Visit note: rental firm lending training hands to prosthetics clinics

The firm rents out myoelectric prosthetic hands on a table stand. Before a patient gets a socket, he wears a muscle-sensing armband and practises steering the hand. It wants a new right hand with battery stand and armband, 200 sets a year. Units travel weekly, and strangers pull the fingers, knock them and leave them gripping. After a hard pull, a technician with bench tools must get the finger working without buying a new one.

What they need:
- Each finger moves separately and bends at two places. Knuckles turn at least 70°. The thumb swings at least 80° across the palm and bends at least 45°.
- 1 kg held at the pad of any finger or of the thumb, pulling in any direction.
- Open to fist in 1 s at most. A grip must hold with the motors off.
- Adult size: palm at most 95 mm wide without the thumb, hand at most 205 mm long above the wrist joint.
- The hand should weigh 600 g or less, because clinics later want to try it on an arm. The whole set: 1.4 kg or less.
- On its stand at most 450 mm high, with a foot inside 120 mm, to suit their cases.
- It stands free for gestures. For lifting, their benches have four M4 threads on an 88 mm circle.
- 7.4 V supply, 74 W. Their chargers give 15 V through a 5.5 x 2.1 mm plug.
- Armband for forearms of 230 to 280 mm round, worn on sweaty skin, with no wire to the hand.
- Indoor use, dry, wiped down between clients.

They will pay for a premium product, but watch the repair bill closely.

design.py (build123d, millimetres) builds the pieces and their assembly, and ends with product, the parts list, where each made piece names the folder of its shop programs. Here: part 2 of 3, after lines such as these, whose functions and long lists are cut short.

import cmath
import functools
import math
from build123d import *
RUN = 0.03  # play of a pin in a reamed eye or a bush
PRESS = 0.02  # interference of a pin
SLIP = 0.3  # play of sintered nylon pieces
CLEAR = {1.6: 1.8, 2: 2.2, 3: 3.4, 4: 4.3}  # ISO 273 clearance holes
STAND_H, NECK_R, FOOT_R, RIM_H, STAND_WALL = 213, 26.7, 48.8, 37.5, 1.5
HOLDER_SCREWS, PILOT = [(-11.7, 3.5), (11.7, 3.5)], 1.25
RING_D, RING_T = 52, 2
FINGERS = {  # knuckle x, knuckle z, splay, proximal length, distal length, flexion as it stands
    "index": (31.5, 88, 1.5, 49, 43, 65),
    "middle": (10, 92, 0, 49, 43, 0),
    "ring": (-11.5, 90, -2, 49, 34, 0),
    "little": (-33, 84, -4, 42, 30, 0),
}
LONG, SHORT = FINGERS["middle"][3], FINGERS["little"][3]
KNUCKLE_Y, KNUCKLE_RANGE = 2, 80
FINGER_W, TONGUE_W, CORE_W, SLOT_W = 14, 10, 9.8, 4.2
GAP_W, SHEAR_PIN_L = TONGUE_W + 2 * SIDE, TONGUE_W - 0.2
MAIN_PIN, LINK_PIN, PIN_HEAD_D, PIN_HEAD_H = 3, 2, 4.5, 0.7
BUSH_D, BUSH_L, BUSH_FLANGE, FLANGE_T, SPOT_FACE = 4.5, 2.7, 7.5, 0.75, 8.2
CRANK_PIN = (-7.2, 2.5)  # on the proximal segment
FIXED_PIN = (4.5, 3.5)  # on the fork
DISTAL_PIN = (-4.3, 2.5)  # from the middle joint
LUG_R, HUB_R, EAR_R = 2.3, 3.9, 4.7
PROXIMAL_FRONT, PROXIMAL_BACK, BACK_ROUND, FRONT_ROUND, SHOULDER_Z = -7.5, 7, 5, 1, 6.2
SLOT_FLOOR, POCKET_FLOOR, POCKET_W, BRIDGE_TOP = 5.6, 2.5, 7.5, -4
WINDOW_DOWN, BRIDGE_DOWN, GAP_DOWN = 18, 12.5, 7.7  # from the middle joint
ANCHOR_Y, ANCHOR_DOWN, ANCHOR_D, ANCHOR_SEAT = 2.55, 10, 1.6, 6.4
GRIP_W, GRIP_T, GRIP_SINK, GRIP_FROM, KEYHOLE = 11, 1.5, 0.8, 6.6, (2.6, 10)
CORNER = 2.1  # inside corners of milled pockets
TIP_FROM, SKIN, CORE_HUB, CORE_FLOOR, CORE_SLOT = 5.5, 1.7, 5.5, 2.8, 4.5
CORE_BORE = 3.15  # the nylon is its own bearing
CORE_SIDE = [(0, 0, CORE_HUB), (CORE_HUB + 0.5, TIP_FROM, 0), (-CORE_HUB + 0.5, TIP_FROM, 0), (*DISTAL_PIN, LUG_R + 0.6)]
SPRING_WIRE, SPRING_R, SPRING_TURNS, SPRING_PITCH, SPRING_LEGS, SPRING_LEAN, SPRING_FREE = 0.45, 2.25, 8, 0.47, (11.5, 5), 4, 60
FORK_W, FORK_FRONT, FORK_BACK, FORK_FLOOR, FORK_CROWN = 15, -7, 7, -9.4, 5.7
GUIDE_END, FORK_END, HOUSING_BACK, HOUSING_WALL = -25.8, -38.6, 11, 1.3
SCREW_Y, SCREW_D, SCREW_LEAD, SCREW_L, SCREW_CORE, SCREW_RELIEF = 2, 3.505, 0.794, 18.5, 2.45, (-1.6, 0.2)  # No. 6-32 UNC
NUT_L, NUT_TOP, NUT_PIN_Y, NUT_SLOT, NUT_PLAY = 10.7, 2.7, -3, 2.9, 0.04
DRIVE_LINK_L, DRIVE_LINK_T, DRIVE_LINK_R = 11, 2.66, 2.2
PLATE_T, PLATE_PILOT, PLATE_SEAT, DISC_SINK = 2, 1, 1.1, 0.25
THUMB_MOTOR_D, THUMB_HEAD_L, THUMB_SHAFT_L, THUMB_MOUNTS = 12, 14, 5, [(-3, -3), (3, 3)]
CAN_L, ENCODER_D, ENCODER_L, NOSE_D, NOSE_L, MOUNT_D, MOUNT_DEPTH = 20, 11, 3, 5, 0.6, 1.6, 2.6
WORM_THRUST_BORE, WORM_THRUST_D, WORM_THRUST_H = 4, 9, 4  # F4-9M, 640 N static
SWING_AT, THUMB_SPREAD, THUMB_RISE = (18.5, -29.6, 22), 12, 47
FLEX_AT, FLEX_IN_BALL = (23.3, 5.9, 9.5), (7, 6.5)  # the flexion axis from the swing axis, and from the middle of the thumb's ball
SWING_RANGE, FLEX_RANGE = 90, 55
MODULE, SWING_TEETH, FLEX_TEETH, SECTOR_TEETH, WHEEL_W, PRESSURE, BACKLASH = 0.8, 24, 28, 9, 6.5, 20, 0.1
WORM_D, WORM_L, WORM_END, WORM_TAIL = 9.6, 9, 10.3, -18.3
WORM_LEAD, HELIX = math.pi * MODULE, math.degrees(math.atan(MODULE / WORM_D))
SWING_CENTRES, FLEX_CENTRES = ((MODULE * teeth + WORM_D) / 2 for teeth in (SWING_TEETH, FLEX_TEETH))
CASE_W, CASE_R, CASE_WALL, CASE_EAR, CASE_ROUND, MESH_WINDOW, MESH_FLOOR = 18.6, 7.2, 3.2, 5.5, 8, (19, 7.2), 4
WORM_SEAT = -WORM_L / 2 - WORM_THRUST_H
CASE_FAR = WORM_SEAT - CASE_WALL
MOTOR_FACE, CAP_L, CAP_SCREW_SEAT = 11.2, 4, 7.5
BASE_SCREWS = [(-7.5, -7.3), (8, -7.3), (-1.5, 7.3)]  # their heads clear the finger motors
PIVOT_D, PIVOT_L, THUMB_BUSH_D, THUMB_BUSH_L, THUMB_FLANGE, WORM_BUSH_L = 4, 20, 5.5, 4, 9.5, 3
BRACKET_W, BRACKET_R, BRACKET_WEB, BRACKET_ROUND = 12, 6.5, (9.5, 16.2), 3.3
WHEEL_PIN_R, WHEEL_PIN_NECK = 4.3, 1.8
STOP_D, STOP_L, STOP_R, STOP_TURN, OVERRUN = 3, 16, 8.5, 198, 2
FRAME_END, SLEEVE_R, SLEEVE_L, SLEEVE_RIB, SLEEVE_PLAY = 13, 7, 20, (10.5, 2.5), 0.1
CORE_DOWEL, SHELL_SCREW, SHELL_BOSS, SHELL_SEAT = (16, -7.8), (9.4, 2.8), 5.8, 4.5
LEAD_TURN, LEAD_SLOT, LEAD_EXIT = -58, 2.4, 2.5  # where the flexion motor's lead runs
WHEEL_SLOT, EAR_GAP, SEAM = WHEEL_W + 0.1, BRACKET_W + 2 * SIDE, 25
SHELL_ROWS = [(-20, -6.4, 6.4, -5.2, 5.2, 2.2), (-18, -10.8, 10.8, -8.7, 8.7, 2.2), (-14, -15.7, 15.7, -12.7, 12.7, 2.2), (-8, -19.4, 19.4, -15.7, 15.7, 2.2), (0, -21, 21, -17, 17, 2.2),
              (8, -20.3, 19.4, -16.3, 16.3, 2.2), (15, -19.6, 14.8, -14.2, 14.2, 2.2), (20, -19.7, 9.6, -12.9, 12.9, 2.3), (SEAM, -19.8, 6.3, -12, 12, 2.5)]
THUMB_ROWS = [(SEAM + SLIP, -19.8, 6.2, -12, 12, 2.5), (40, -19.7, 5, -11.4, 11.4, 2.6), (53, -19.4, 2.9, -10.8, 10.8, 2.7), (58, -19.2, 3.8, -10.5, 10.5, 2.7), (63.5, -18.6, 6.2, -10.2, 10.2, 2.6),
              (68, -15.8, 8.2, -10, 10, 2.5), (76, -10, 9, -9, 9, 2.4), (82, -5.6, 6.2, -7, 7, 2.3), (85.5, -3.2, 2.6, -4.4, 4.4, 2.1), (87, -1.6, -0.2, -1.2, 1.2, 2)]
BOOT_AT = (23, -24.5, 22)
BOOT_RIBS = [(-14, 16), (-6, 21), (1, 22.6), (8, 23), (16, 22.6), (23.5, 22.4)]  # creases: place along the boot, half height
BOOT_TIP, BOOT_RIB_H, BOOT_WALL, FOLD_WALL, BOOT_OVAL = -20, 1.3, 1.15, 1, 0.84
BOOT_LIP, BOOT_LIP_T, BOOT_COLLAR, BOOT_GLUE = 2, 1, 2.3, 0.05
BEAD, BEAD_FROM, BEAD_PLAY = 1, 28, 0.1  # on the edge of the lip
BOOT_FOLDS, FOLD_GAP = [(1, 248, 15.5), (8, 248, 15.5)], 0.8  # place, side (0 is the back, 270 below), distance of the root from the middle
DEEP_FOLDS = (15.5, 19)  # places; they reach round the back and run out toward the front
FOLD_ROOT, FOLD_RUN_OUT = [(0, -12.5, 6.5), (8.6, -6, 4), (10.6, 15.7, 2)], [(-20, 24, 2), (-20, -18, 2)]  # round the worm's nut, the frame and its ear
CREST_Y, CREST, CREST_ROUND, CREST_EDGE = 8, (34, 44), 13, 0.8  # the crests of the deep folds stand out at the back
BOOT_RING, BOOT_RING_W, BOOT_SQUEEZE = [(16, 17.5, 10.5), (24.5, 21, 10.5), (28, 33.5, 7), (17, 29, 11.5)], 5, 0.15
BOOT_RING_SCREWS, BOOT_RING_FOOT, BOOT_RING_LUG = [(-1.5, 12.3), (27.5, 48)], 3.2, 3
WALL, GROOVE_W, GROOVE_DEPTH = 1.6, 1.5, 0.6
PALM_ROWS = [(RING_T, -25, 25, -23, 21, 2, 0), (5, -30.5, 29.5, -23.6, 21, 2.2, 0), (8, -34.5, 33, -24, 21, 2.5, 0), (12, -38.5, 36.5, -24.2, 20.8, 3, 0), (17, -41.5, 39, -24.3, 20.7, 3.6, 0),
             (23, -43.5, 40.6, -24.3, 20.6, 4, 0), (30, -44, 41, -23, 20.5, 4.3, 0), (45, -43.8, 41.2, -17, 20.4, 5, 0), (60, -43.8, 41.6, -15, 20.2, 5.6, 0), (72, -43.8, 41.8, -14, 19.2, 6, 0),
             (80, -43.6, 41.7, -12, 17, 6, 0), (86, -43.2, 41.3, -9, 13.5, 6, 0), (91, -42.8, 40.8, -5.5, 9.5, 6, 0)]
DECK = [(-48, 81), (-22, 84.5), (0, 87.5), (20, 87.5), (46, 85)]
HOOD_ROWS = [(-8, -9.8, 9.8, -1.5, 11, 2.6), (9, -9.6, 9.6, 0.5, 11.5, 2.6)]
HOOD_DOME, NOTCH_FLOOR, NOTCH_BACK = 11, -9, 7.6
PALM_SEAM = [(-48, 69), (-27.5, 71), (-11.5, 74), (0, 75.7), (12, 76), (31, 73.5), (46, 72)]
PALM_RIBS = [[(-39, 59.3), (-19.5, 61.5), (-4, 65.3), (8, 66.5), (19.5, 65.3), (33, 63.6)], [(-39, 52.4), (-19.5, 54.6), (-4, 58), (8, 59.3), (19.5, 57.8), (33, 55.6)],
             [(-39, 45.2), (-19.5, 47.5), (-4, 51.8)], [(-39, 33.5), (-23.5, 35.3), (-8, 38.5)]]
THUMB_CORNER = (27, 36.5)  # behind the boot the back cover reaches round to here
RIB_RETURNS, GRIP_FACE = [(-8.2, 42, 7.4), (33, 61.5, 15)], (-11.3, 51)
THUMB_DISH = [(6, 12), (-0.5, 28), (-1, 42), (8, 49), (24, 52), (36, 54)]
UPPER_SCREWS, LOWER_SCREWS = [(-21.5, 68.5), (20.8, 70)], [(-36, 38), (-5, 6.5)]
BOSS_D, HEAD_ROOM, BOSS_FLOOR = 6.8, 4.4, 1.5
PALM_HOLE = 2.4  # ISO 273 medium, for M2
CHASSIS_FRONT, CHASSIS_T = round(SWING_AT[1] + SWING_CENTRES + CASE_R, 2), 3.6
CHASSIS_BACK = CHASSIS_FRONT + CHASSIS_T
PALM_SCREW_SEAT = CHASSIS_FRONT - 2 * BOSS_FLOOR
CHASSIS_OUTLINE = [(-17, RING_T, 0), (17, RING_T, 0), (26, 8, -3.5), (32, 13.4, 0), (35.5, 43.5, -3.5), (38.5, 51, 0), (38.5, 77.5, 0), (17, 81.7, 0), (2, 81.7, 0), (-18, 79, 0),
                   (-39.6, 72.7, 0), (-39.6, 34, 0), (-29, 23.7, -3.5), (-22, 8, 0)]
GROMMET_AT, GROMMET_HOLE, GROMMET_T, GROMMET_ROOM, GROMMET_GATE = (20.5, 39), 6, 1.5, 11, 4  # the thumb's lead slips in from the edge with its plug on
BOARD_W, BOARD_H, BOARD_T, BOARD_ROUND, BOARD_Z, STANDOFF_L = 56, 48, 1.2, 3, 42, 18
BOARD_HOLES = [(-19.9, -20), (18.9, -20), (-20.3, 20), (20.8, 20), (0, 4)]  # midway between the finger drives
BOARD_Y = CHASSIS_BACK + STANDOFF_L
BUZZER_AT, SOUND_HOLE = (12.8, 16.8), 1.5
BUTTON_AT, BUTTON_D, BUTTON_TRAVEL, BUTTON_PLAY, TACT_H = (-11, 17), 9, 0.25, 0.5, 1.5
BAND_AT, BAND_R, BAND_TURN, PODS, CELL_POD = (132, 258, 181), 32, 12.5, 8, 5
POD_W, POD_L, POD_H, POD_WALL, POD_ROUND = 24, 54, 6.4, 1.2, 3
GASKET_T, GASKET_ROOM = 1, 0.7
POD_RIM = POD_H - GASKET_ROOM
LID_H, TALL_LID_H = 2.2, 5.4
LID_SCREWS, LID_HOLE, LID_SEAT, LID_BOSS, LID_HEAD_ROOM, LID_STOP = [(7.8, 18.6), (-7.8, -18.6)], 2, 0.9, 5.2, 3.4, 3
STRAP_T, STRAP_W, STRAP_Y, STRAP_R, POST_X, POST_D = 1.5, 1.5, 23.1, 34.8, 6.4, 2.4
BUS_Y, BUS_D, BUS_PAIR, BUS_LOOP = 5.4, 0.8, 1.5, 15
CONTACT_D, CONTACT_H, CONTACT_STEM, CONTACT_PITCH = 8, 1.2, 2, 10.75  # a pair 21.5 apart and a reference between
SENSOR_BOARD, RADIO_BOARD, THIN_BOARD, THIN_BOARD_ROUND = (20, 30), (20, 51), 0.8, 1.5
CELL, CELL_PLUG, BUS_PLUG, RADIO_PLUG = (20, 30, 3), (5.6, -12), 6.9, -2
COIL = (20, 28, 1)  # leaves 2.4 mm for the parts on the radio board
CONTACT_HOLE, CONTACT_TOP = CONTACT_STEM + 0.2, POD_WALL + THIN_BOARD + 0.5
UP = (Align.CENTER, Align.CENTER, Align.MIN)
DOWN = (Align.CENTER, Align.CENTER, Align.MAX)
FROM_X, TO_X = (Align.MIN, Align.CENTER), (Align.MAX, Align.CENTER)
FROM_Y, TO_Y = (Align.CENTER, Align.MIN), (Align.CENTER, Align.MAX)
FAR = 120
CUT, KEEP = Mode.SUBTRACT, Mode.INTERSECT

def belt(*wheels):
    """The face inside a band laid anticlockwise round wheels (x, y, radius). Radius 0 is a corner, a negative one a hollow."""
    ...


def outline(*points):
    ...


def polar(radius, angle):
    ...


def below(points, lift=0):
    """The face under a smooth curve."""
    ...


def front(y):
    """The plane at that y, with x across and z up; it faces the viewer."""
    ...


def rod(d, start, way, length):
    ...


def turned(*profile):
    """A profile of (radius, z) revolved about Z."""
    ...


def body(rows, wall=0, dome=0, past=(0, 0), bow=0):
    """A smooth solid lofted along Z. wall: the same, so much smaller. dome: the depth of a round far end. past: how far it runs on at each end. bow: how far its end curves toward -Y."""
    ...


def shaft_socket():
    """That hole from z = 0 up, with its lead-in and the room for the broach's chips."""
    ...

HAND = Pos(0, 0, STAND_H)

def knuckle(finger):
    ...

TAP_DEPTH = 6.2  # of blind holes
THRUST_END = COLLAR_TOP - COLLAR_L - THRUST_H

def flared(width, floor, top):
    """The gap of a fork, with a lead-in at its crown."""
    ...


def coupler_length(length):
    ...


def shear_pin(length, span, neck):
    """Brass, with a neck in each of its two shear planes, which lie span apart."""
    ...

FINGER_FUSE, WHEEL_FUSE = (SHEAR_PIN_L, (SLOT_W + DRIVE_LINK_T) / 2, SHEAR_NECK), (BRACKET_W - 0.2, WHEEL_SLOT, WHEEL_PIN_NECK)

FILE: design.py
def make_wheel_pin():
    """Keys a worm wheel to the bracket, and lets go at 5 N m: above the fingers' grip, and before teeth or thrust bearings are harmed."""
    return shear_pin(*WHEEL_FUSE)


def make_joint_pin():
    """Pressed into both cheeks of a fork, up to its head."""
    with BuildPart() as part:
        Cylinder(PIN_HEAD_D / 2, PIN_HEAD_H, align=UP)
        Cylinder(MAIN_PIN / 2, FINGER_W, align=DOWN)
        ends = part.edges().filter_by(GeomType.CIRCLE).sort_by(Axis.Z)
        chamfer([ends[0], ends[-1]], 0.3)
    return part.part


# ================================================================ finger segments
def proximal_side(length):
    return belt((0, 0, HUB_R), (FIXED_PIN[0] + 0.35, FIXED_PIN[1] + 0.2, -CORNER), (PROXIMAL_BACK, SHOULDER_Z + 0.4, 0), (PROXIMAL_BACK, length - GAP_DOWN, 0), (0, length, EAR_R),
                (-EAR_R - CORNER, length - 4.6, -CORNER), (PROXIMAL_FRONT, length - 7.5, 0), (PROXIMAL_FRONT, SHOULDER_Z, 0), (*CRANK_PIN, LUG_R))


def grip_outline(length, play):
    half, r = GRIP_W / 2 + play, CORNER + play
    return belt((r - half, GRIP_FROM + CORNER, r), (half - r, GRIP_FROM + CORNER, r), (half, length, 0), (-half, length, 0))


def proximal(length):
    with BuildPart() as part:
        with BuildSketch() as across:
            with Locations((0, PROXIMAL_FRONT)):
                Rectangle(FINGER_W, PROXIMAL_BACK - PROXIMAL_FRONT, align=FROM_Y)
            fillet(across.vertices().group_by(Axis.Y)[-1], BACK_ROUND)
            fillet(across.vertices().group_by(Axis.Y)[0], FRONT_ROUND)
        extrude(amount=FAR)
        Box(FAR, FAR, SHOULDER_Z, align=UP, mode=CUT)
        with Locations((0, 0, SHOULDER_Z)):
            Box(TONGUE_W, FAR, FAR, align=DOWN)
        with BuildSketch(Plane.YZ):
            add(proximal_side(length))
            for at, d in (((0, 0), BUSH_D), (CRANK_PIN, LINK_PIN), ((0, length), MAIN_PIN - PRESS)):
                with Locations(at):
                    Circle(d / 2, mode=CUT)
        extrude(amount=FINGER_W, both=True, mode=KEEP)
        add([rod(SPOT_FACE, (side * (TONGUE_W / 2 - FLANGE_T), 0, 0), (side, 0, 0), FINGER_W) for side in (-1, 1)], mode=CUT)  # the bushes stop on their flanges
        with BuildSketch(front(0)):  # fork of the middle joint
            add(flared(GAP_W, length - GAP_DOWN, length + EAR_R))
        extrude(amount=FAR, both=True, mode=CUT)
        with BuildSketch(front(PROXIMAL_FRONT + GRIP_SINK)):  # bed of the grip pad
            add(grip_outline(length, 0.1))
        extrude(amount=FAR, mode=CUT)
        with BuildSketch(front(BRIDGE_TOP)):
            with Locations((0, length - WINDOW_DOWN)):
                RectangleRounded(GAP_W, WINDOW_DOWN, CORNER, align=FROM_Y)
        extrude(amount=FAR, mode=CUT)
        with BuildSketch(front(POCKET_FLOOR)):
            with Locations((0, length - BRIDGE_DOWN)):
                RectangleRounded(GAP_W, WINDOW_DOWN - BRIDGE_DOWN, CORNER, align=TO_Y)
                RectangleRounded(POCKET_W, length - BRIDGE_DOWN - GRIP_FROM - 3, CORNER, align=TO_Y)
        extrude(amount=FAR, mode=CUT)
        with BuildSketch(front(SLOT_FLOOR)):  # way of the curl link
            Rectangle(SLOT_W, FAR)
        extrude(amount=FAR, mode=CUT)
        with BuildSketch(front(0)):
            SlotOverall(2 * (SHOULDER_Z + 3), SLOT_W, rotation=90)
        extrude(amount=-FAR, mode=CUT)
        anchor = (ANCHOR_SEAT, ANCHOR_Y, length - ANCHOR_DOWN)
        add([rod(ANCHOR_D, anchor, (-1, 0, 0), FAR), rod(CLEAR[ANCHOR_D], anchor, (-1, 0, 0), ANCHOR_SEAT), rod(3.5, anchor, (1, 0, 0), FAR)], mode=CUT)
    return part.part


def make_proximal():
    return proximal(LONG)


def make_short_proximal():
    return proximal(SHORT)


def grip_pad(length):
    with BuildPart() as part:
        with BuildSketch():
            add(grip_outline(length - WINDOW_DOWN + 0.5, 0))
            with Locations((0, length - WINDOW_DOWN + 0.5)):
                SlotOverall(2 * KEYHOLE[1], KEYHOLE[0], rotation=90, mode=CUT)
        extrude(amount=GRIP_T)
    return part.part


def make_grip_pad():
    return grip_pad(LONG)


def make_short_grip_pad():
    return grip_pad(SHORT)


def tip_body(finger, wall=0):
    length = FINGERS[finger][4]
    rows = [(TIP_FROM, -6.9, 6.9, -5.6, 6.8, 2.8), (11, -7, 7, -6.8, 7, 2.8), (0.6 * length, -6.8, 6.8, -6.8, 7, 2.6), (length, -6.3, 6.3, -6, 6.4, 2.4)]
    return body(rows, wall, dome=6, past=(bool(wall), 0), bow=length / 4)


def distal_core(finger):
    with BuildPart() as part:
        add(tip_body(finger, SKIN))
        split(bisect_by=Plane.XY.offset(TIP_FROM))
        with BuildSketch(Plane.YZ):
            add(belt(*CORE_SIDE))
            Circle(CORE_BORE / 2, mode=CUT)
            with Locations(DISTAL_PIN):
                Circle((LINK_PIN - RUN) / 2, mode=CUT)
        extrude(amount=CORE_W / 2, both=True)
        with Locations((0, CORE_FLOOR, TIP_FROM)):  # room for the curl link's eye and the spring
            Box(CORE_SLOT, FAR, FAR, align=(Align.CENTER, Align.MAX, Align.MAX), mode=CUT)
    return part.part


def fingertip(finger):
    with BuildPart() as part:
        add(tip_body(finger))
        add(tip_body(finger, SKIN), mode=CUT)
    return part.part


def make_distal_core():
    return distal_core("middle")


def make_ring_distal_core():
    return distal_core("ring")


def make_little_distal_core():
    return distal_core("little")


def make_fingertip():
    return fingertip("middle")


def make_ring_fingertip():
    return fingertip("ring")


def make_little_fingertip():
    return fingertip("little")


def return_spring(flexion):
    """Takes up the play of the middle joint and its link, with 3.5 N mm when open and 9 in the fist; the screw drives the knuckle both ways.
    Round the middle pin: the long leg lies on the anchor screw, the short one in the distal core."""
    half = SPRING_TURNS * SPRING_PITCH / 2
    with BuildPart() as part:
        with BuildSketch(Plane.YZ):
            Circle(SPRING_R + SPRING_WIRE / 2)
            Circle(SPRING_R - SPRING_WIRE / 2, mode=CUT)
        extrude(amount=half + SPRING_WIRE / 2, both=True)
        add(rod(SPRING_WIRE - 0.02, (-half, SPRING_R, 0), (0, 0, -1), SPRING_LEGS[0]))
        add(Rot(flexion, 0, 0) * rod(SPRING_WIRE - 0.02, (half, SPRING_R, 0), (0, 0, 1), SPRING_LEGS[1]))
    return part.part


def make_return_spring():
    return return_spring(0)


def make_index_return_spring():
    return return_spring(Finger("index").curl)


class Finger:
    """Where the links of one finger stand: a crossed link curls the middle joint, a slider crank works the knuckle."""

    def __init__(self, name):
        self.name, self.number = name, list(FINGERS).index(name) + 1
        self.length, _, self.flexion = FINGERS[name][3:]
        turn, fixed, arm = cmath.rect(1, math.radians(self.flexion)), complex(*FIXED_PIN), complex(*DISTAL_PIN)
        joint, crank = 1j * self.length * turn, complex(*CRANK_PIN) * turn
        reach = abs(fixed - joint)
        opening = math.acos((reach**2 + abs(arm) ** 2 - coupler_length(self.length) ** 2) / (2 * reach * abs(arm)))
        eye = joint + cmath.rect(abs(arm), cmath.phase(fixed - joint) - opening)
        nut = complex(NUT_PIN_Y, crank.imag - math.sqrt(DRIVE_LINK_L**2 - (crank.real - NUT_PIN_Y) ** 2))
        self.curl = math.degrees(cmath.phase((eye - joint) / arm / turn))
        self.fork = HAND * knuckle(name)
        self.proximal = self.fork * Rot(self.flexion, 0, 0)
        self.joint = self.proximal * Pos(0, 0, self.length)
        self.distal = self.joint * Rot(self.curl, 0, 0)
        self.spring = self.joint * Rot(-SPRING_LEAN, 0, 0)
        self.pad = self.proximal * Location(front(PROXIMAL_FRONT + GRIP_SINK))
        self.coupler, self.link = self.between(fixed, eye), self.between(crank, nut)
        self.nut = self.fork * Pos(0, 0, nut.imag)
        self.screw = self.fork * Pos(0, SCREW_Y, GUIDE_END)
        self.plate = self.fork * Pos(0, SCREW_Y, FORK_END)
        self.motor = self.plate * Pos(0, 0, -PLATE_T)
        self.thrust = [self.screw * Pos(0, 0, -HOUSING_WALL) * Rot(180, 0, 0), self.screw * Pos(0, 0, THRUST_END)]
        self.curl_link = self.coupler * Location(Plane.YZ)

    def between(self, a, b):
        return self.fork * across((a.real, a.imag)) * Rot(0, 0, math.degrees(cmath.phase(b - a)))


def across(at=(0, 0), x=0):
    """The place of a pin or bush that lies along X through (y, z)."""
    return Pos(x, *at) * Location(Plane.YZ)


# ================================================================ thumb
BRACKET = Pos(*SWING_AT) * Rot(0, 0, -THUMB_SPREAD)
BASE = Pos(*SWING_AT) * Rot(0, 0, 180)
THUMB = BRACKET * Pos(*FLEX_AT) * Rot(90, 0, 0) * Rot(0, 0, THUMB_RISE)
BALL = THUMB * Pos(*FLEX_IN_BALL).inverse() * Location(Plane.YZ)  # of the sculpted pieces: z runs along the thumb
FRAME_IN_BALL = BALL.inverse() * THUMB
BOOT = Pos(*BOOT_AT) * Rot(0, 0, -THUMB_SPREAD)
# Each sector stands with a tooth toward its worm, and with half the joint's range to go to its middle.
WHEELS = [case * Rot(0, 0, 360 / teeth * round(travel * teeth / 720) - 90) for case, teeth, travel in ((BASE, SWING_TEETH, SWING_RANGE), (THUMB, FLEX_TEETH, FLEX_RANGE))]
WORMS = [case * Pos(0, -centres) * Location(Plane.YZ) for case, centres in ((BASE, SWING_CENTRES), (THUMB, FLEX_CENTRES))]
WHEEL_PINS = [BRACKET.inverse() * wheel * Pos(-WHEEL_PIN_R, 0, 0) for wheel in WHEELS]
STOP_PINS = [BRACKET.inverse() * case * Pos(*polar(STOP_R, STOP_TURN)) for case in (BASE, THUMB)]
CORE_FROM, CAP_SCREW = FRAME_END + FLEX_IN_BALL[0], MOTOR_FACE - CAP_L / 2
THUMB_MOTOR_END = MOTOR_FACE + THUMB_HEAD_L + CAN_L + ENCODER_L
WORM_JOURNAL, WORM_NUT = WORM_THRUST_BORE - 0.01, CASE_FAR - WORM_THRUST_H


def make_worm():
    """One start, right-handed; the lead angle is under 5 degrees, so it locks itself. A nut on its tail sets the play of the two thrust bearings."""
    journal, tip, root, slope = WORM_JOURNAL / 2, WORM_D / 2 + MODULE, WORM_D / 2 - 1.25 * MODULE, math.tan(math.radians(PRESSURE))
    wide, narrow = WORM_LEAD / 4 + (tip + 0.1 - WORM_D / 2) * slope, WORM_LEAD / 4 - 1.25 * MODULE * slope
    gap = Plane.XZ * outline((root, -narrow), (tip + 0.1, -wide), (tip + 0.1, wide), (root, narrow))
    groove, socket = Solid.sweep(gap, Wire([Edge.make_helix(WORM_LEAD, WORM_LEAD, WORM_D / 2)]), is_frenet=True), shaft_socket()
    with BuildPart() as part:
        add(turned((0, WORM_TAIL), (journal - 0.4, WORM_TAIL), (journal, WORM_TAIL + 0.4), (journal, -WORM_L / 2), (tip, -WORM_L / 2), (tip, WORM_L / 2),
                   (NOSE_D / 2, WORM_L / 2), (NOSE_D / 2, WORM_END - 0.3), (NOSE_D / 2 - 0.3, WORM_END), (0, WORM_END)), rotation=(0, 0, 200))
        for turn in range(-3, 3):
            add(Pos(0, 0, turn * WORM_LEAD) * groove, mode=CUT)
        add(Pos(0, 0, WORM_END) * Rot(0, 180, 0) * socket, mode=CUT)
    return part.part


def make_motor_cap():
    """One bore takes the motor's pilot and the worm's journal; a screw through the case holds and clocks it. z = 0 is the motor's face."""
    with BuildPart() as part:
        Cylinder(THUMB_MOTOR_D / 2, CAP_L, align=UP)
        Hole((NOSE_D + RUN) / 2)
        chamfer(part.edges().group_by(Axis.Z)[-1], 0.3)
        with Locations(*THUMB_MOUNTS):
            Hole(CLEAR[MOUNT_D] / 2)
        add(rod(2, (0, 0, CAP_L / 2), (0, 1, 0), FAR), mode=CUT)
    return part.part


def pitch_radius(teeth):
    return MODULE * teeth / 2 / math.cos(math.radians(HELIX))


def sector_blank(teeth, spare=0):
    """It ends in a gap between two teeth at each side."""
    pitch, half = pitch_radius(teeth), 180 * SECTOR_TEETH / teeth
    with BuildSketch() as blank:
        Circle(pitch + MODULE + spare)
        add(outline((0, 0), polar(FAR, -half), polar(FAR, half)), mode=KEEP)
        add(belt(*((*polar(pitch - 2 * MODULE, a), 0) for a in (-half, half)), (-WHEEL_PIN_R, 0, LUG_R)))
    return blank.face()


def worm_wheel(teeth):
    """A sector, free on its shaft and keyed by the wheel pin. The hob cuts helical teeth and no throat."""
    pitch, blank = pitch_radius(teeth), sector_blank(teeth, 1)
    base, root, tip = pitch * math.cos(math.radians(PRESSURE)), pitch - 1.25 * MODULE, pitch + MODULE
    twist = math.degrees(WHEEL_W * math.tan(math.radians(HELIX)) / pitch)

    def involute(r):
        angle = math.acos(min(base / r, 1))
        return math.tan(angle) - angle

    def flank(tooth, side, r):
        angle = math.radians(tooth * 360 / teeth - twist / 2) + side * (math.pi / 2 / teeth - BACKLASH / 2 / pitch + involute(pitch) - involute(r))
        return Vector(r * math.cos(angle), r * math.sin(angle), -WHEEL_W / 2)

    edges = []
    for k in range(teeth):
        edges += [Edge.make_three_point_arc(*(flank(k, -1, r) for r in (root, pitch, tip))), Edge.make_line(flank(k, -1, tip), flank(k, 1, tip)),
                  Edge.make_three_point_arc(*(flank(k, 1, r) for r in (tip, pitch, root))), Edge.make_line(flank(k, 1, root), flank(k + 1, -1, root))]
    with BuildPart() as part:
        add(Solid.extrude_linear_with_rotation(Face(Wire(edges)), (0, 0, -WHEEL_W / 2), (0, 0, WHEEL_W), twist))
        extrude(Pos(0, 0, -WHEEL_W) * blank, 2 * WHEEL_W, dir=(0, 0, 1), mode=KEEP)
        Hole((PIVOT_D + RUN) / 2)
        with Locations((-WHEEL_PIN_R, 0)):
            Hole(LINK_PIN / 2)
    return part.part


def make_swing_wheel():
    return worm_wheel(SWING_TEETH)


def make_flexion_wheel():
    return worm_wheel(FLEX_TEETH)


def bracket_plan():
    """Seen along the swing axis; the hollow at the back clears the base."""
    end, near, far = FLEX_AT[0] + BRACKET_R + 0.5, FLEX_AT[1] - BRACKET_W / 2, FLEX_AT[1] + BRACKET_W / 2
    return belt((0, 0, BRACKET_R), (13, near - BRACKET_ROUND, -BRACKET_ROUND), (end, near, 0), (end, far, 0), (13, far, 0), (9, 11.3, -BRACKET_ROUND))


def bracket_side():
    """Seen along the flexion axis; it rises beyond the base's ear."""
    start, half = -BRACKET_R - 0.5, BRACKET_W / 2
    return belt((FLEX_AT[0], FLEX_AT[2], BRACKET_R), (10.5, half + BRACKET_ROUND, -BRACKET_ROUND), (start, half, 0), (start, -half, 0), (17, -half, 0))


def make_thumb_bracket():
    """Two forks at right angles, one for each worm wheel."""
    with BuildPart() as part:
        with BuildSketch():
            add(bracket_plan())
            Circle((PIVOT_D - PRESS) / 2, mode=CUT)
            with Locations((BRACKET_WEB[1], FLEX_AT[1])):
                Rectangle(FAR, WHEEL_SLOT, align=FROM_X, mode=CUT)
        extrude(amount=FAR, both=True)
        with BuildSketch(front(0)):
            add(bracket_side())
            with Locations((FLEX_AT[0], FLEX_AT[2])):
                Circle((PIVOT_D - PRESS) / 2, mode=CUT)
            with Locations((BRACKET_WEB[0], 0)):
                Rectangle(FAR, WHEEL_SLOT, align=TO_X, mode=CUT)
        extrude(amount=FAR, both=True, mode=KEEP)
        for places, d in ((WHEEL_PINS, LINK_PIN), (STOP_PINS, STOP_D - PRESS)):
            with Locations(*places):
                Cylinder(d / 2, FAR, mode=CUT)
    return part.part


def case_side(centres, travel, end, shoulder):
    """The ends of a notch in each ear stop the bracket's pin, just beyond the joint's range."""
    floor, inset = CASE_R - centres, 2 * math.degrees(math.asin((CORNER - STOP_D / 2) / 2 / STOP_R))
    first, last = STOP_TURN - travel - OVERRUN, STOP_TURN + OVERRUN
    horns = [polar(STOP_R + 1.2, first - 26), polar(STOP_R + 1.2, first), polar(STOP_R, (first + last) / 2), polar(STOP_R + 1.6, last)]
    with BuildSketch() as side:
        add(belt((CASE_FAR, floor, 0), (CASE_FAR, floor - 2 * CASE_R, 0), (end, floor - 2 * CASE_R, 0), (end, shoulder - centres, 0),
                 (end - 0.5, shoulder - centres + CORNER, -CORNER), (CASE_EAR, 1.5, 0), *((*p, 0) for p in horns)))
        SlotArc(Edge.make_circle(STOP_R, start_angle=first + inset, end_angle=last - inset), 2 * CORNER, mode=CUT)
    return side.face()


BASE_CASE, FRAME_CASE = (SWING_CENTRES, SWING_RANGE, MOTOR_FACE, CASE_R), (FLEX_CENTRES, FLEX_RANGE, FRAME_END, SLEEVE_RIB[0])
BASE_GAP_END, FRAME_GAP_END = MOTOR_FACE + 2 * CORNER, FRAME_END - HOUSING_WALL


def worm_case(sizes, gap_end, more=None):
    """One bore for worm, cap and motor, an end wall between the two thrust bearings, and two ears for the wheel's shaft."""
    side, centres = case_side(*sizes), sizes[0]
    with BuildPart() as part:
        extrude(side, CASE_W / 2, both=True)
        Hole(THUMB_BUSH_D / 2)
        with BuildSketch(Plane.ZY):
            add(flared(EAR_GAP, 0, side.bounding_box().max.Y))
        extrude(amount=FAR, both=True, mode=CUT)
        with BuildSketch(front(CASE_R - centres)):
            with Locations((gap_end, 0)):
                RectangleRounded(FAR, EAR_GAP, CORNER, align=TO_X)
        extrude(amount=-centres, mode=CUT)
        with BuildSketch(front(MESH_FLOOR - centres)):
            RectangleRounded(*MESH_WINDOW, CORNER)
        extrude(amount=-centres, mode=CUT)
        if more:
            add(more)
        for d, start in ((THUMB_MOTOR_D + RUN, -WORM_L / 2 - 0.4), (WORM_THRUST_D + 0.1, WORM_SEAT), (THUMB_BUSH_D, CASE_FAR)):
            add(rod(d, (start, -centres, 0), (1, 0, 0), FAR), mode=CUT)
        add([rod(d, (CAP_SCREW, -centres, z), (0, 0, 1), FAR) for d, z in ((CLEAR[2], 0), (HEAD_ROOM, CAP_SCREW_SEAT))], mode=CUT)
    return part.part


def make_thumb_base():
    case = worm_case(BASE_CASE, BASE_GAP_END)
    with BuildPart() as part:
        add(case)
        add([rod(2, (x, -SWING_CENTRES - CASE_R, z), (0, 1, 0), TAP_DEPTH) for x, z in BASE_SCREWS], mode=CUT)
    return part.part


def motor_sleeve(play=0):
    """The frame runs on round the gearhead and carries the core, so that the grip does not bend the motor; its rib keys the core."""
    rib, half = (size + play for size in SLEEVE_RIB)
    return Plane.YZ.offset(FRAME_END) * Pos(-FLEX_CENTRES, 0) * belt((0, 0, SLEEVE_R + play), (rib, -half, 0), (rib, half, 0))


def make_thumb_frame():
    case = worm_case(FRAME_CASE, FRAME_GAP_END, Solid.extrude(motor_sleeve(), (SLEEVE_L, 0, 0)))
    with BuildPart() as part:
        add(case)
        with BuildSketch(Plane.YZ):
            with Locations((-FLEX_CENTRES - CASE_R, 0)):
                RectangleRounded(FAR, CASE_W, CASE_ROUND, align=FROM_X)
        extrude(amount=FAR, both=True, mode=KEEP)
        with Locations(CORE_DOWEL):
            Hole((LINK_PIN - PRESS) / 2)
    return part.part


def thumb_bone():
    return body(THUMB_ROWS[:-2], SKIN, past=(SEAM + SLIP - CORE_FROM, 0))


LEAD_PLANE = Pos(0, -FLEX_CENTRES) * Rot(LEAD_TURN, 0, 0)
LEAD_RUNS = (THUMB_MOTOR_D / 2 + LEAD_SLOT / 2, SLEEVE_R + LEAD_SLOT / 2)  # beside the motor, and beside the sleeve


def make_thumb_core():
    """Its socket sits on the frame's sleeve and leaves the motor free. Behind the motor the lead turns back in a slot."""
    sleeve_end, (low, high) = FRAME_END + SLEEVE_L, (run + LEAD_SLOT / 2 for run in LEAD_RUNS)
    bend = (low + LEAD_EXIT + LEAD_SLOT / 2) / 2
    with BuildPart() as room:
        add(Solid.extrude(motor_sleeve(SLEEVE_PLAY), (SLEEVE_L + SLIP, 0, 0)))
        add(rod(THUMB_MOTOR_D + 1, (FRAME_END, -FLEX_CENTRES, 0), (1, 0, 0), THUMB_MOTOR_END + 1 - FRAME_END))
        with BuildSketch(Plane(LEAD_PLANE)):
            add(belt((FRAME_END, 0, 0), (THUMB_MOTOR_END + 0.5, low - bend, bend), (sleeve_end + 6, low, 0), (sleeve_end + 2, high, 0), (FRAME_END + 5, high, 0), (FRAME_END, high + 3.5, 0)))
        extrude(amount=LEAD_SLOT / 2, both=True)
        with Locations(CORE_DOWEL):
            Cylinder(LINK_PIN / 2, FAR)
    with BuildPart() as part:
        add(thumb_bone())
        add(FRAME_IN_BALL * room.part, mode=CUT)
    return part.part


def make_thumb_tip_cover():
    with BuildPart() as part:
        add(body(THUMB_ROWS))
        add(thumb_bone(), mode=CUT)
    return part.part


def thumb_shell(side):
    """Half of the thumb's root, a ball to which the boot's mouth is bonded. It sits on the flange of a bush and round the core. Side 1 is the front."""
    boss, ear, way = (*SHELL_SCREW, 0), (0, 0, side * CASE_W / 2), (0, 0, side)
    rim = [(FAR * math.sin(math.radians(a - THUMB_RISE)), FAR * math.cos(math.radians(a - THUMB_RISE))) for a in (90, 170, 250)]
    holes = [rod(3, boss, way, 4.2)] if side > 0 else [rod(CLEAR[2], boss, way, FAR), rod(HEAD_ROOM - SLIP, (*SHELL_SCREW, -SHELL_SEAT), way, FAR)]  # an M2 heat-set insert, or its screw
    relief = outside_root(FOLD_WALL + SLIP, 0, DEEP_FOLDS[-1] + FOLD_GAP / 2 + FOLD_WALL + SLIP)
    with BuildPart() as room:
        add(body(SHELL_ROWS, WALL - 0.1, past=(1, 0.2)))
        add([FRAME_IN_BALL * rod(SHELL_BOSS, boss, way, FAR), FRAME_IN_BALL * rod(THUMB_FLANGE + 2.8, ear, way, FAR)], mode=CUT)
    with BuildPart() as mouth:
        with BuildSketch(Plane.XZ):
            add(outline((0, 0), *rim))
        extrude(amount=FAR, both=True)
        add(FRAME_IN_BALL * rod(THUMB_FLANGE + 2.4, ear, way, 2), mode=CUT)
        add(BALL.inverse() * relief)  # room for the boot's folds
    with BuildPart() as part:
        add(body(SHELL_ROWS))
        add(room.part, mode=CUT)
        add(mouth.part, mode=CUT)
        split(bisect_by=Plane((0, 0, 0), z_dir=(0, side, 0)))
        add([FRAME_IN_BALL * hole for hole in (rod(THUMB_FLANGE + 0.2, ear, way, FLANGE_T + 0.2), *holes)], mode=CUT)
    return part.part


def make_thumb_front_shell():
    return thumb_shell(1)


def make_thumb_back_shell():
    return thumb_shell(-1)


@functools.cache
def barrel(grow, ribbed=True, run_on=0):
    """The boot's oval form, in the hand's frame; grow moves its skin out or in."""
    folds = [(x - grow * min(x, 0) / BOOT_TIP, r + grow + BOOT_RIB_H * (not ribbed)) for x, r in BOOT_RIBS]
    tip, mouth = (BOOT_TIP - grow, 0), folds[-1]
    with BuildPart() as form:
        with BuildSketch(Plane.XY.rotated((15, 0, 0))):
            with BuildLine():
                Spline(tip, folds[0], tangents=[(0, 1), (1, 1)])
                if ribbed:
                    for a, b in zip(folds, folds[1:]):
                        SagittaArc(a, b, BOOT_RIB_H)
                else:
                    Spline(*folds, tangents=[(0.7, 1), (1, -0.1)])
                Polyline(mouth, *([(mouth[0] + run_on, mouth[1])] if run_on else []), (mouth[0] + run_on, 0), tip)
            make_face()
        revolve(axis=Axis.X)
    return BOOT * form.part.solid().transform_geometry(Matrix([[1, 0, 0, 0], [0, BOOT_OVAL, 0, 0], [0, 0, 1, 0]]))


def outside_root(wall, start, end):
    """What lies round the root of the deep folds, with so much wall, between two places along the boot."""
    root = belt(*((y, z, r - wall) for y, z, r in FOLD_ROOT + FOLD_RUN_OUT))
    return BOOT * Solid.extrude(Plane.YZ.offset(start) * (Face.make_rect(FAR, FAR) - root).face(), (end - start, 0, 0))


def folds(wall):
    """The gaps of the boot's folds, with so much wall round them."""
    half = FOLD_GAP / 2 + wall
    under = [BOOT * Rot(side, 0, 0) * Pos(along - half, root - wall, -FAR / 4) * Solid.make_box(2 * half, FAR / 4, FAR / 2) for along, side, root in BOOT_FOLDS]
    return under + [outside_root(wall, along - half, along + half) for along in DEEP_FOLDS]


def crests(wall):
    """The crest that follows each deep fold, or the room that lies so far inside it."""
    ends = (DEEP_FOLDS[-1] - FOLD_GAP / 2, BOOT_RIBS[-1][0] - BOOT_COLLAR + FOLD_WALL)
    with BuildPart() as part:
        for along, end in zip(DEEP_FOLDS, ends):
            start = along + FOLD_GAP / 2 + wall
            with BuildSketch(Plane.YZ.offset(start)), Locations((CREST_Y, 0)):
                RectangleRounded(*(size - 2 * wall for size in CREST), CREST_ROUND - wall)
            extrude(amount=end - wall - start)
        if not wall:
            fillet(part.edges().filter_by(Plane.YZ), CREST_EDGE)
    return [BOOT * crest for crest in part.solids()]


def bead_room(play=0):
    """The step behind the boot ring's ridge, in which the bead of the boot's lip lies."""
    layer = (palm(WALL) - palm(WALL + BOOT_LIP_T + BEAD + play)).split(Plane.YZ.offset(BEAD_FROM - play))
    return layer - barrel(BOOT_LIP - BEAD - play, False)

def make_thumb_boot():
    """A bellows of soft rubber, 40 Shore A. A collar in its mouth is bonded to the thumb's ball, and the covers clamp its lip on the boot ring, behind whose ridge its bead hooks.
    Two deep folds round the back pay out 49 mm as the thumb swings, and two more underneath help them as it bends."""
    collar, bond = (Plane(BOOT * Location(Plane.YZ.offset(BOOT_RIBS[-1][0] - BOOT_COLLAR - back))) for back in (0, 2 * SLIP))
    outer, flange, ball = barrel(0), barrel(BOOT_LIP, False), (BALL * body(SHELL_ROWS, -BOOT_GLUE)).split(bond, Keep.TOP)
    inner = barrel(-BOOT_WALL, run_on=4).split(collar, Keep.BOTTOM)
    wrist, round_wrist = (rod(2 * (NECK_R + SLIP + wall), (0, 0, RING_T + SLIP / 2 + wall), (0, 0, -1), FAR) for wall in (0, BOOT_WALL))
    ribs, hollows, seat = crests(0), crests(FOLD_WALL), palm(WALL + BOOT_LIP_T) - bead_room()
    with BuildPart() as part:
        add(flange)
        add(palm(WALL), mode=KEEP)
        split(bisect_by=Plane.XY.offset(RING_T + SLIP))
        add([outer, *ribs])
        add(inner + hollows - folds(FOLD_WALL) - round_wrist, mode=CUT)
        add(folds(0), mode=CUT)
        add(ball, mode=CUT)
        add(seat, mode=CUT)
        add(wrist, mode=CUT)
    return part.part


def make_boot_ring():
    """Stands on the chassis round the thumb's base and backs the boot's lip."""
    worm_y = SWING_AT[1] + SWING_CENTRES
    with BuildPart() as part:
        with BuildSketch(front(CHASSIS_BACK)):
            add(belt(*((x, z, r + BOOT_RING_W) for x, z, r in BOOT_RING)))
        extrude(amount=FAR / 4)
        with BuildSketch(front(CHASSIS_FRONT)):
            add([belt((*spot, BOOT_RING_LUG), (BOOT_AT[0], BOOT_AT[2], BOOT_RING_LUG)) for spot in BOOT_RING_SCREWS])
            with Locations(*BOOT_RING_SCREWS):
                Circle(CLEAR[2] / 2, mode=CUT)
        extrude(amount=BOOT_RING_FOOT)
        with BuildSketch(front(0)):
            add(belt(*BOOT_RING))
            with Locations((SWING_AT[0], SWING_AT[2])):
                Rectangle(FAR, THUMB_MOTOR_D + 1, align=TO_X)
            with Locations((0, RING_T + SLIP)):
                Rectangle(FAR, FAR, align=TO_Y)
        extrude(amount=FAR, mode=CUT)
        with BuildSketch(front(CHASSIS_FRONT)):
            offset(belt(*CHASSIS_OUTLINE), SLIP, kind=Kind.INTERSECTION)
        extrude(amount=-FAR, mode=CUT)
        add([rod(GROMMET_ROOM, (GROMMET_AT[0], CHASSIS_FRONT - 2 * GROMMET_T, GROMMET_AT[1]), (0, 1, 0), FAR), rod(WORM_THRUST_D + 2, (SWING_AT[0], worm_y, SWING_AT[2]), (1, 0, 0), FAR)], mode=CUT)
        add(palm(WALL + BOOT_LIP_T - BOOT_SQUEEZE), mode=KEEP)
        add(bead_room(BEAD_PLAY), mode=CUT)
    return part.part


# ================================================================ covers
@functools.cache
def palm(wall=0):
    """The palm's form in the hand's frame, or the room that lies so far inside it."""
    deck = Solid.extrude(front(FAR / 2) * below(DECK, -wall), (0, -FAR, 0))
    return (body(PALM_ROWS, wall, past=(wall / 4, 0)) & deck).solid()


def fork_notches():
    return [knuckle(f) * Pos(-FORK_W / 2 - SLIP, NOTCH_BACK - FAR, NOTCH_FLOOR) * Solid.make_box(FORK_W + 2 * SLIP, FAR, FAR) for f in FINGERS]


def make_palm_cover():
    opening = barrel(0.1, False, run_on=4)
    screws = [(x, CHASSIS_FRONT - BOSS_FLOOR, z) for x, z in UPPER_SCREWS] + [(x, CHASSIS_FRONT, z) for x, z in LOWER_SCREWS]
    with BuildPart() as grooves:
        with BuildSketch(front(CHASSIS_FRONT)):
            for rib in PALM_RIBS:
                add(below(rib, GROOVE_W / 2) - below(rib, -GROOVE_W / 2))
            for x, z, length in RIB_RETURNS:
                with Locations((x, z)):
                    Rectangle(GROOVE_W, length)
            with BuildLine():
                Spline(*THUMB_DISH)
                Polyline(THUMB_DISH[-1], (THUMB_DISH[-1][0], THUMB_DISH[0][1]), THUMB_DISH[0])
            make_face()
        extrude(amount=FAR)
        add(palm(GROOVE_DEPTH), mode=CUT)
    with BuildPart() as room:
        add(palm(WALL))
        with Locations((0, *GRIP_FACE)):  # thicker where the grip bears
            Box(FAR, FAR, FAR, align=(Align.CENTER, Align.MAX, Align.MIN), mode=CUT)
        add([rod(BOSS_D, at, (0, -1, 0), FAR) for at in screws], mode=CUT)
    with BuildPart() as part:
        add(palm())
        add(room.part, mode=CUT)
        with BuildSketch(front(-0.1)):
            add(below(PALM_SEAM, -SLIP / 2))
            with Locations(THUMB_CORNER):
                Rectangle(FAR, FAR, align=(Align.MIN, Align.MAX), mode=CUT)
        extrude(amount=FAR, mode=KEEP)
        add(grooves.part, mode=CUT)
        add(opening, mode=CUT)
        for x, y, z in screws:
            add([rod(PALM_HOLE, (x, y, z), (0, -1, 0), FAR), rod(HEAD_ROOM, (x, PALM_SCREW_SEAT, z), (0, -1, 0), FAR)], mode=CUT)
    return part.part


def make_knuckle_cover():
    with BuildPart() as tabs:  # clamped to the chassis under the palm cover's upper bosses
        with BuildSketch(front(CHASSIS_FRONT)):
            with Locations(*UPPER_SCREWS):
                Circle(2.6)
                Rectangle(5.2, FAR, align=FROM_Y)
                Circle(CLEAR[2] / 2, mode=CUT)
        extrude(amount=BOSS_FLOOR)
        add(palm(GROOVE_DEPTH), mode=KEEP)
    with BuildPart() as part:
        add(palm())
        add(palm(WALL).split(front(CHASSIS_FRONT - SLIP), Keep.BOTTOM), mode=CUT)
        split(bisect_by=front(-0.1))
        with BuildSketch(front(1)):
            add(below(PALM_SEAM, SLIP / 2))
        extrude(amount=FAR, mode=CUT)
        add(tabs.part)
        add(fork_notches(), mode=CUT)
    return part.part


BOARD = Location(Plane((0, BOARD_Y, BOARD_Z), x_dir=(-1, 0, 0), z_dir=(0, 1, 0)))
BOARD_TOP = BOARD * Pos(0, 0, BOARD_T)
BUTTON_FLANGE, BUTTON_H = 1.5, 3


def make_back_cover():
    hood, opening = body(HOOD_ROWS, dome=HOOD_DOME), barrel(0.1, False, run_on=4)
    corners = [BOARD_TOP * Pos(*at) for at in BOARD_HOLES[:4]]
    with BuildPart() as room:
        add(palm(WALL))
        with Locations(*corners):
            Cylinder(BOSS_D / 2 - 0.2, FAR, align=UP, mode=CUT)
        with Locations(BOARD_TOP * Pos(*BUTTON_AT, TACT_H + BUTTON_FLANGE + BUTTON_PLAY)):
            Cylinder(BUTTON_D / 2 + 2, FAR, align=UP, mode=CUT)
    with BuildPart() as part:
        add(palm())
        add([knuckle(f) * hood for f in FINGERS])
        add(room.part, mode=CUT)
        with BuildSketch(front(0.1)):
            Rectangle(2 * FAR, 2 * FAR)
            with Locations((THUMB_CORNER[0] + 0.2, THUMB_CORNER[1] - 0.2)):
                Rectangle(FAR, FAR, align=(Align.MIN, Align.MAX), mode=CUT)
        extrude(amount=FAR, mode=CUT)
        add(opening, mode=CUT)
        add(fork_notches(), mode=CUT)
        with Locations(*corners):
            Cylinder(CLEAR[2] / 2, FAR, align=UP, mode=CUT)
            with Locations((0, 0, BOSS_FLOOR)):
                Cylinder(HEAD_ROOM / 2, FAR, align=UP, mode=CUT)
        with Locations(BOARD_TOP * Pos(*BUTTON_AT)):
            Cylinder(BUTTON_D / 2 + SLIP, FAR, align=UP, mode=CUT)
        with Locations(BOARD_TOP * Pos(*BUZZER_AT)), GridLocations(0, SOUND_HOLE + 1, 1, 3):
            Cylinder(SOUND_HOLE / 2, FAR, align=UP, mode=CUT)
    return part.part


def make_button():
    """Opens the hand; captive behind the back cover and sunk in it, out of the way of a chance touch."""
    r = BUTTON_D / 2
    with BuildPart() as part:
        add(turned((0, 0), (2, 0), (2, BUTTON_FLANGE - 1), (r + 1.2, BUTTON_FLANGE - 1), (r + 1.2, BUTTON_FLANGE), (r, BUTTON_FLANGE), (r, BUTTON_H), (0, BUTTON_H)))
        fillet(part.edges().filter_by(GeomType.CIRCLE).sort_by(Axis.Z)[-1], 0.6)
    return part.part


# ================================================================ armband
CONTACTS = [(0, k * CONTACT_PITCH) for k in (-1, 0, 1)]
POD_ROOM = (POD_W - 2 * POD_WALL, POD_L - 2 * POD_WALL, POD_ROUND - POD_WALL)
SENSOR_ROOM = (SENSOR_BOARD[0] + 0.8, SENSOR_BOARD[1] + 0.8, THIN_BOARD_ROUND)
POD_TURN = 360 / PODS
STRAPS = [Pos(0, 0, -BAND_R) * Rot(0, side * POD_TURN / 2, 0) * Pos(0, y, STRAP_R) for side in (1, -1) for y in (-STRAP_Y, STRAP_Y)]
STRAP_SPAN = round(2 * (STRAP_R * math.tan(math.pi / PODS) - POST_X / math.cos(math.pi / PODS)) + 1.4, 1)


def make_pod():
    """At each end two sloping channels lead the elastic links to their posts; a collar at each screw limits the gasket's squeeze."""
    with BuildPart() as part:
        with BuildSketch():
            RectangleRounded(POD_W, POD_L, POD_ROUND)
        extrude(amount=POD_RIM)
        fillet(part.edges().group_by(Axis.Z)[0], 0.6)
        with BuildSketch(Plane.XY.offset(POD_WALL)):
            RectangleRounded(*SENSOR_ROOM)
        extrude(amount=POD_H, mode=CUT)
        with Locations(*STRAPS):
            Box(STRAP_SPAN + 8, POST_D + 2 * STRAP_W + SLIP, POD_H, align=UP, mode=CUT)
        with Locations((0, 0, POD_WALL)), GridLocations(2 * POST_X, 2 * STRAP_Y, 2, 2):
            Cylinder(POST_D / 2, POD_RIM - POD_WALL, align=UP)
        with Locations((0, BUS_Y - BUS_PAIR, POD_RIM - BUS_D), (0, BUS_Y + BUS_PAIR, POD_RIM - BUS_D)):
            Box(FAR, BUS_D + 0.1, POD_H, align=UP, mode=CUT)
        with Locations(*CONTACTS):
            Hole(CONTACT_HOLE / 2)
        with Locations((0, 0, POD_H)), Locations(*LID_SCREWS):
            Cylinder(LID_STOP / 2, GASKET_ROOM, align=DOWN)
            Cylinder(PILOT / 2, POD_H - 0.8, align=DOWN, mode=CUT)
    return part.part


def make_pod_gasket():
    """Closed-cell foam under each lid, squeezed by 30 %; it also closes over the bus."""
    with BuildPart() as part:
        with BuildSketch():
            RectangleRounded(POD_W, POD_L, POD_ROUND)
            RectangleRounded(*SENSOR_ROOM, mode=CUT)
            with Locations(*LID_SCREWS):
                Circle(LID_STOP / 2 + 0.1, mode=CUT)
        extrude(amount=GASKET_T)
    return part.part


def pod_lid(height, board=False):
    with BuildPart() as part:
        with BuildSketch():
            RectangleRounded(POD_W, POD_L, POD_ROUND)
        extrude(amount=height)
        fillet(part.edges().group_by(Axis.Z)[-1], min(height - 0.6, 2))
        if height > LID_H:
            with BuildSketch():
                RectangleRounded(*POD_ROOM)
                for x, y in LID_SCREWS:
                    with Locations((x + math.copysign(LID_BOSS / 2, x), y)):
                        SlotOverall(2 * LID_BOSS, LID_BOSS, mode=CUT)
            extrude(amount=height - POD_WALL, mode=CUT)
        with Locations(*LID_SCREWS):
            Hole(LID_HOLE / 2)
            with Locations((0, 0, LID_SEAT + THIN_BOARD * board)):
                Cylinder(LID_HEAD_ROOM / 2, height, align=UP, mode=CUT)
        if board:  # its bosses clamp the radio board
            with BuildSketch():
                RectangleRounded(*POD_ROOM)
            extrude(amount=THIN_BOARD, mode=CUT)
    return part.part


def make_pod_lid():
    return pod_lid(LID_H)


def make_cell_lid():
    return pod_lid(TALL_LID_H)


def make_radio_lid():
    return pod_lid(TALL_LID_H, board=True)


def make_elastic_link():
    """A silicone ring of 0.5 N/mm, hooked over two posts and captive under the lids; two span each gap. On a forearm of 260 mm the band pulls 7 N and presses with 4 kPa."""
    with BuildPart() as part:
        with BuildSketch():
            SlotCenterToCenter(STRAP_SPAN, POST_D + 2 * STRAP_W)
            SlotCenterToCenter(STRAP_SPAN, POST_D, mode=CUT)
        extrude(amount=STRAP_T)
    return part.part


def make_contact():
    r, top = CONTACT_STEM / 2, CONTACT_TOP
    with BuildPart() as part:
        add(turned((0, -CONTACT_H), (CONTACT_D / 2, -CONTACT_H), (CONTACT_D / 2, 0), (r, 0), (r, top - 0.3), (r - 0.3, top), (0, top)))
        chamfer(part.edges().filter_by(GeomType.CIRCLE).sort_by(Axis.Z)[0], 0.4)
    return part.part


def make_sensor_board():
    with BuildPart() as part:
        with BuildSketch():
            RectangleRounded(*SENSOR_BOARD, THIN_BOARD_ROUND)
            with Locations(*CONTACTS):
                Circle(CONTACT_HOLE / 2, mode=CUT)
        extrude(amount=THIN_BOARD)
    return part.part


def make_radio_board():
    with BuildPart() as part:
        with BuildSketch():
            RectangleRounded(*RADIO_BOARD, THIN_BOARD_ROUND)
            with Locations(*LID_SCREWS):
                Circle(LID_HOLE / 2, mode=CUT)
        extrude(amount=THIN_BOARD)
    return part.part


def make_charging_coil():
    with BuildPart() as part:
        Box(*COIL, align=DOWN)
    return part.part


def make_armband_cell():
    with BuildPart() as part:
        Box(*CELL, align=DOWN)
        fillet(part.edges().filter_by(Axis.Y), 1)
    return part.part


# ================================================================ the product
def at(place, *point):
    return [round(v, 4) for v in (place * Pos(*point or (0, 0, 0))).position]


def way(place, *direction):
    return [round(v, 6) for v in (place * Pos(*direction)).position - place.position]


def copies(piece, *numbers):
    return [f"{piece}-{n}" for n in numbers]


def put(what, place=None, direction=None, travel=30):
    step = {"put": [what] if isinstance(what, str) else what}
    return step | {"from": way(place, *direction), "travel": travel} if place else step


def hinge(name, on, moves, place, axis, **more):
    return {"name": name, "type": "hinge", "on": on, "moves": moves, "at": at(place), "axis": way(place, *axis), **more}


def lead(d, finish, place, *points, on="frame"):
    return {"d": d, "finish": finish, "through": [[on, at(place, *p[:3]), way(place, *p[3:])] for p in points]}


X, Y, Z, LEFT, FORE, UNDER = (1, 0, 0), (0, 1, 0), (0, 0, 1), (-1, 0, 0), (0, -1, 0), (0, 0, -1)
WORLD = Pos(0, 0, 0)


def batch(piece, n, count):
    """The nth set of so many copies."""
    return copies(piece, *range((n - 1) * count + 1, n * count + 1))


def finger_plan(f):
    """Bodies, joins, joints and order of assembly of one finger module."""
    n, name = f.number, f.name
    fork, plate, lead_screw, disc, motor, shaft, nut, nut_pin, link, fuse, fixed_pin, distal_pin, anchor = (f"{piece}-{n}" for piece in (
        "Knuckle fork", "Motor plate", "Lead screw", "Disc spring", "Finger motor", "Finger motor shaft", "Nut", "Nut pin", "Drive link", "Shear pin", "Fixed pin", "Distal pin", "Anchor screw"))
    segment, pad, coupler = (f"Short {piece.lower()}-1" if f.length == SHORT else f"{piece}-{n}" for piece in ("Proximal", "Grip pad", "Curl link"))
    core, tip = (f"{name.title()} {piece.lower()}-1" if n > 2 else f"{piece}-{n}" for piece in ("Distal core", "Fingertip"))
    spring = f"Return spring-{n - 1}" if n > 1 else "Index return spring-1"
    (knuckle_pin, middle_pin), bushes, washers, races, motor_screws = (batch(piece, n, 2) for piece in (
        "Joint pin", "Finger bush", "Thrust housing washer", "Thrust shaft washer", "Motor screw"))
    return {
        "bodies": {f"{name} proximal": [segment, pad, *bushes, fuse, middle_pin, anchor, spring], f"{name} distal": [core, tip, distal_pin], f"{name} coupler": [coupler],
                   f"{name} drive link": [link], f"{name} nut": [nut, nut_pin], f"{name} screw": [lead_screw, shaft, *races]},
        "joins": [[a, b, "press"] for a, b in [(knuckle_pin, fork), (fixed_pin, fork), (middle_pin, segment), (fuse, segment), (distal_pin, core), (nut_pin, nut),
                                               *((b, segment) for b in bushes)]]
        + [[pad, segment, "glue"], [tip, core, "overmould"], [anchor, segment, "glue"]],  # the last is thread-locking adhesive
        "joints": [hinge(f"{name} knuckle", "frame", f"{name} proximal", f.fork, X, range=[-f.flexion, KNUCKLE_RANGE - f.flexion]),
                   hinge(f"{name} middle joint", f"{name} proximal", f"{name} distal", f.joint, X),
                   hinge(f"{name} coupler", "frame", f"{name} coupler", f.coupler, Z),
                   hinge(f"{name} drive link", f"{name} proximal", f"{name} drive link", f.link, Z),
                   hinge(f"{name} nut", "frame", f"{name} nut", f.nut * Pos(0, SCREW_Y, 0), Z, type="slide"),
                   hinge(f"{name} screw", "frame", f"{name} screw", f.screw, Z)],
        "loops": [{"between": [f"{name} coupler", f"{name} distal"], "at": at(f.distal, 0, *DISTAL_PIN), "axis": way(f.fork, *X)},
                  {"between": [f"{name} drive link", f"{name} nut"], "at": at(f.nut, 0, NUT_PIN_Y, 0), "axis": way(f.fork, *X)}],
        "couples": [{"follows": f"{name} screw", "drive": f"{name} nut", "ratio": -360 / SCREW_LEAD, "between": [lead_screw, nut]}],
        "springs": [{"copy": spring, "from": [f"{name} proximal", at(f.spring, -SPRING_TURNS * SPRING_PITCH / 2, SPRING_R, -SPRING_LEGS[0])],
                     "to": [f"{name} distal", at(f.spring * Rot(f.curl, 0, 0), SPRING_TURNS * SPRING_PITCH / 2, SPRING_R, SPRING_LEGS[1])]}],
        # 0.11 N m (0.145 at the current limit) gives 270 N (360) in the thread at a friction of 0.15, which holds a grip without current. Guide and pins pass 85 % of it to an arm of 6.2 mm.
        # These are the open finger's torques, where 1 kg at the fingertip asks 1.35 N m; in the fist it has 0.95 and is asked 0.85. Idle, the stroke of 10 mm takes 0.78 s.
        "drives": [{"joint": f"{name} knuckle", "by": [motor, shaft], "rated": 1.4, "peak": 1.9, "speed": 100}],
        "order": [
            {"group": f"{name} tip", "steps": [put(core), put(tip, f.distal, Z, 50), put(spring, f.distal, FORE), put(coupler, f.distal, FORE), put(distal_pin, f.fork, X)]},
            {"group": f"{name} nut", "steps": [put(nut), put(link, f.fork, FORE), put(nut_pin, f.fork, X)]},
            {"group": f"{name} finger", "steps": [put(segment), put(bushes[0], f.fork, LEFT), put(bushes[1], f.fork, X), put(anchor, f.fork, X), put(f"@{name} tip", f.proximal, FORE),
                                                  put(middle_pin, f.fork, X), put(f"@{name} nut", f.fork, (0, -1, -0.3)), put(fuse, f.fork, X), put(pad, f.proximal, FORE, 10)]},
            {"group": f"{name} motor", "steps": [put(plate), put([motor, shaft], f.fork, UNDER), put(motor_screws, f.fork, Z), put(disc, f.fork, Z)]},
            {"group": f"{name} module", "steps": [put(fork), put(f"@{name} finger", f.fork, Z, 40), put([knuckle_pin, fixed_pin], f.fork, X), put([washers[0], races[0]], f.fork, UNDER),
                                                  put(lead_screw, f.fork, UNDER, 40), put([washers[1], races[1]], f.fork, UNDER), put(f"@{name} motor", f.fork, UNDER),
                                                  put(batch("Plate screw", n, 4), f.fork, UNDER, 50)]}],
    }


def worm_drive(n, name, case, place):
    """The steps that fill one of the thumb's two worm cases."""
    (inner, outer), motor = zip(batch("Worm housing washer", n, 2), batch("Worm shaft washer", n, 2)), f"{name.title()} motor"
    return [{"group": f"{name} motor", "steps": [put(f"Motor cap-{n}"), put([f"{motor}-1", f"{motor} shaft-1"], place, X), put(batch("Plate screw", 2 * len(FINGERS) + n, 2), place, LEFT)]},
            {"group": f"{name} drive", "steps": [put(case), put(f"Worm bush-{n}", place, LEFT), put(f"Thumb bush-{2 * n - 1}", place, UNDER), put(f"Thumb bush-{2 * n}", place, Z),
                                                 put(list(inner), place, X, 50), put(f"Worm-{n}", place, X, 60), put(list(outer), place, LEFT), put(f"Worm nut-{n}", place, LEFT),
                                                 put(f"@{name} motor", place, X, 40), put(f"Cap screw-{n}", place, Z)]}]
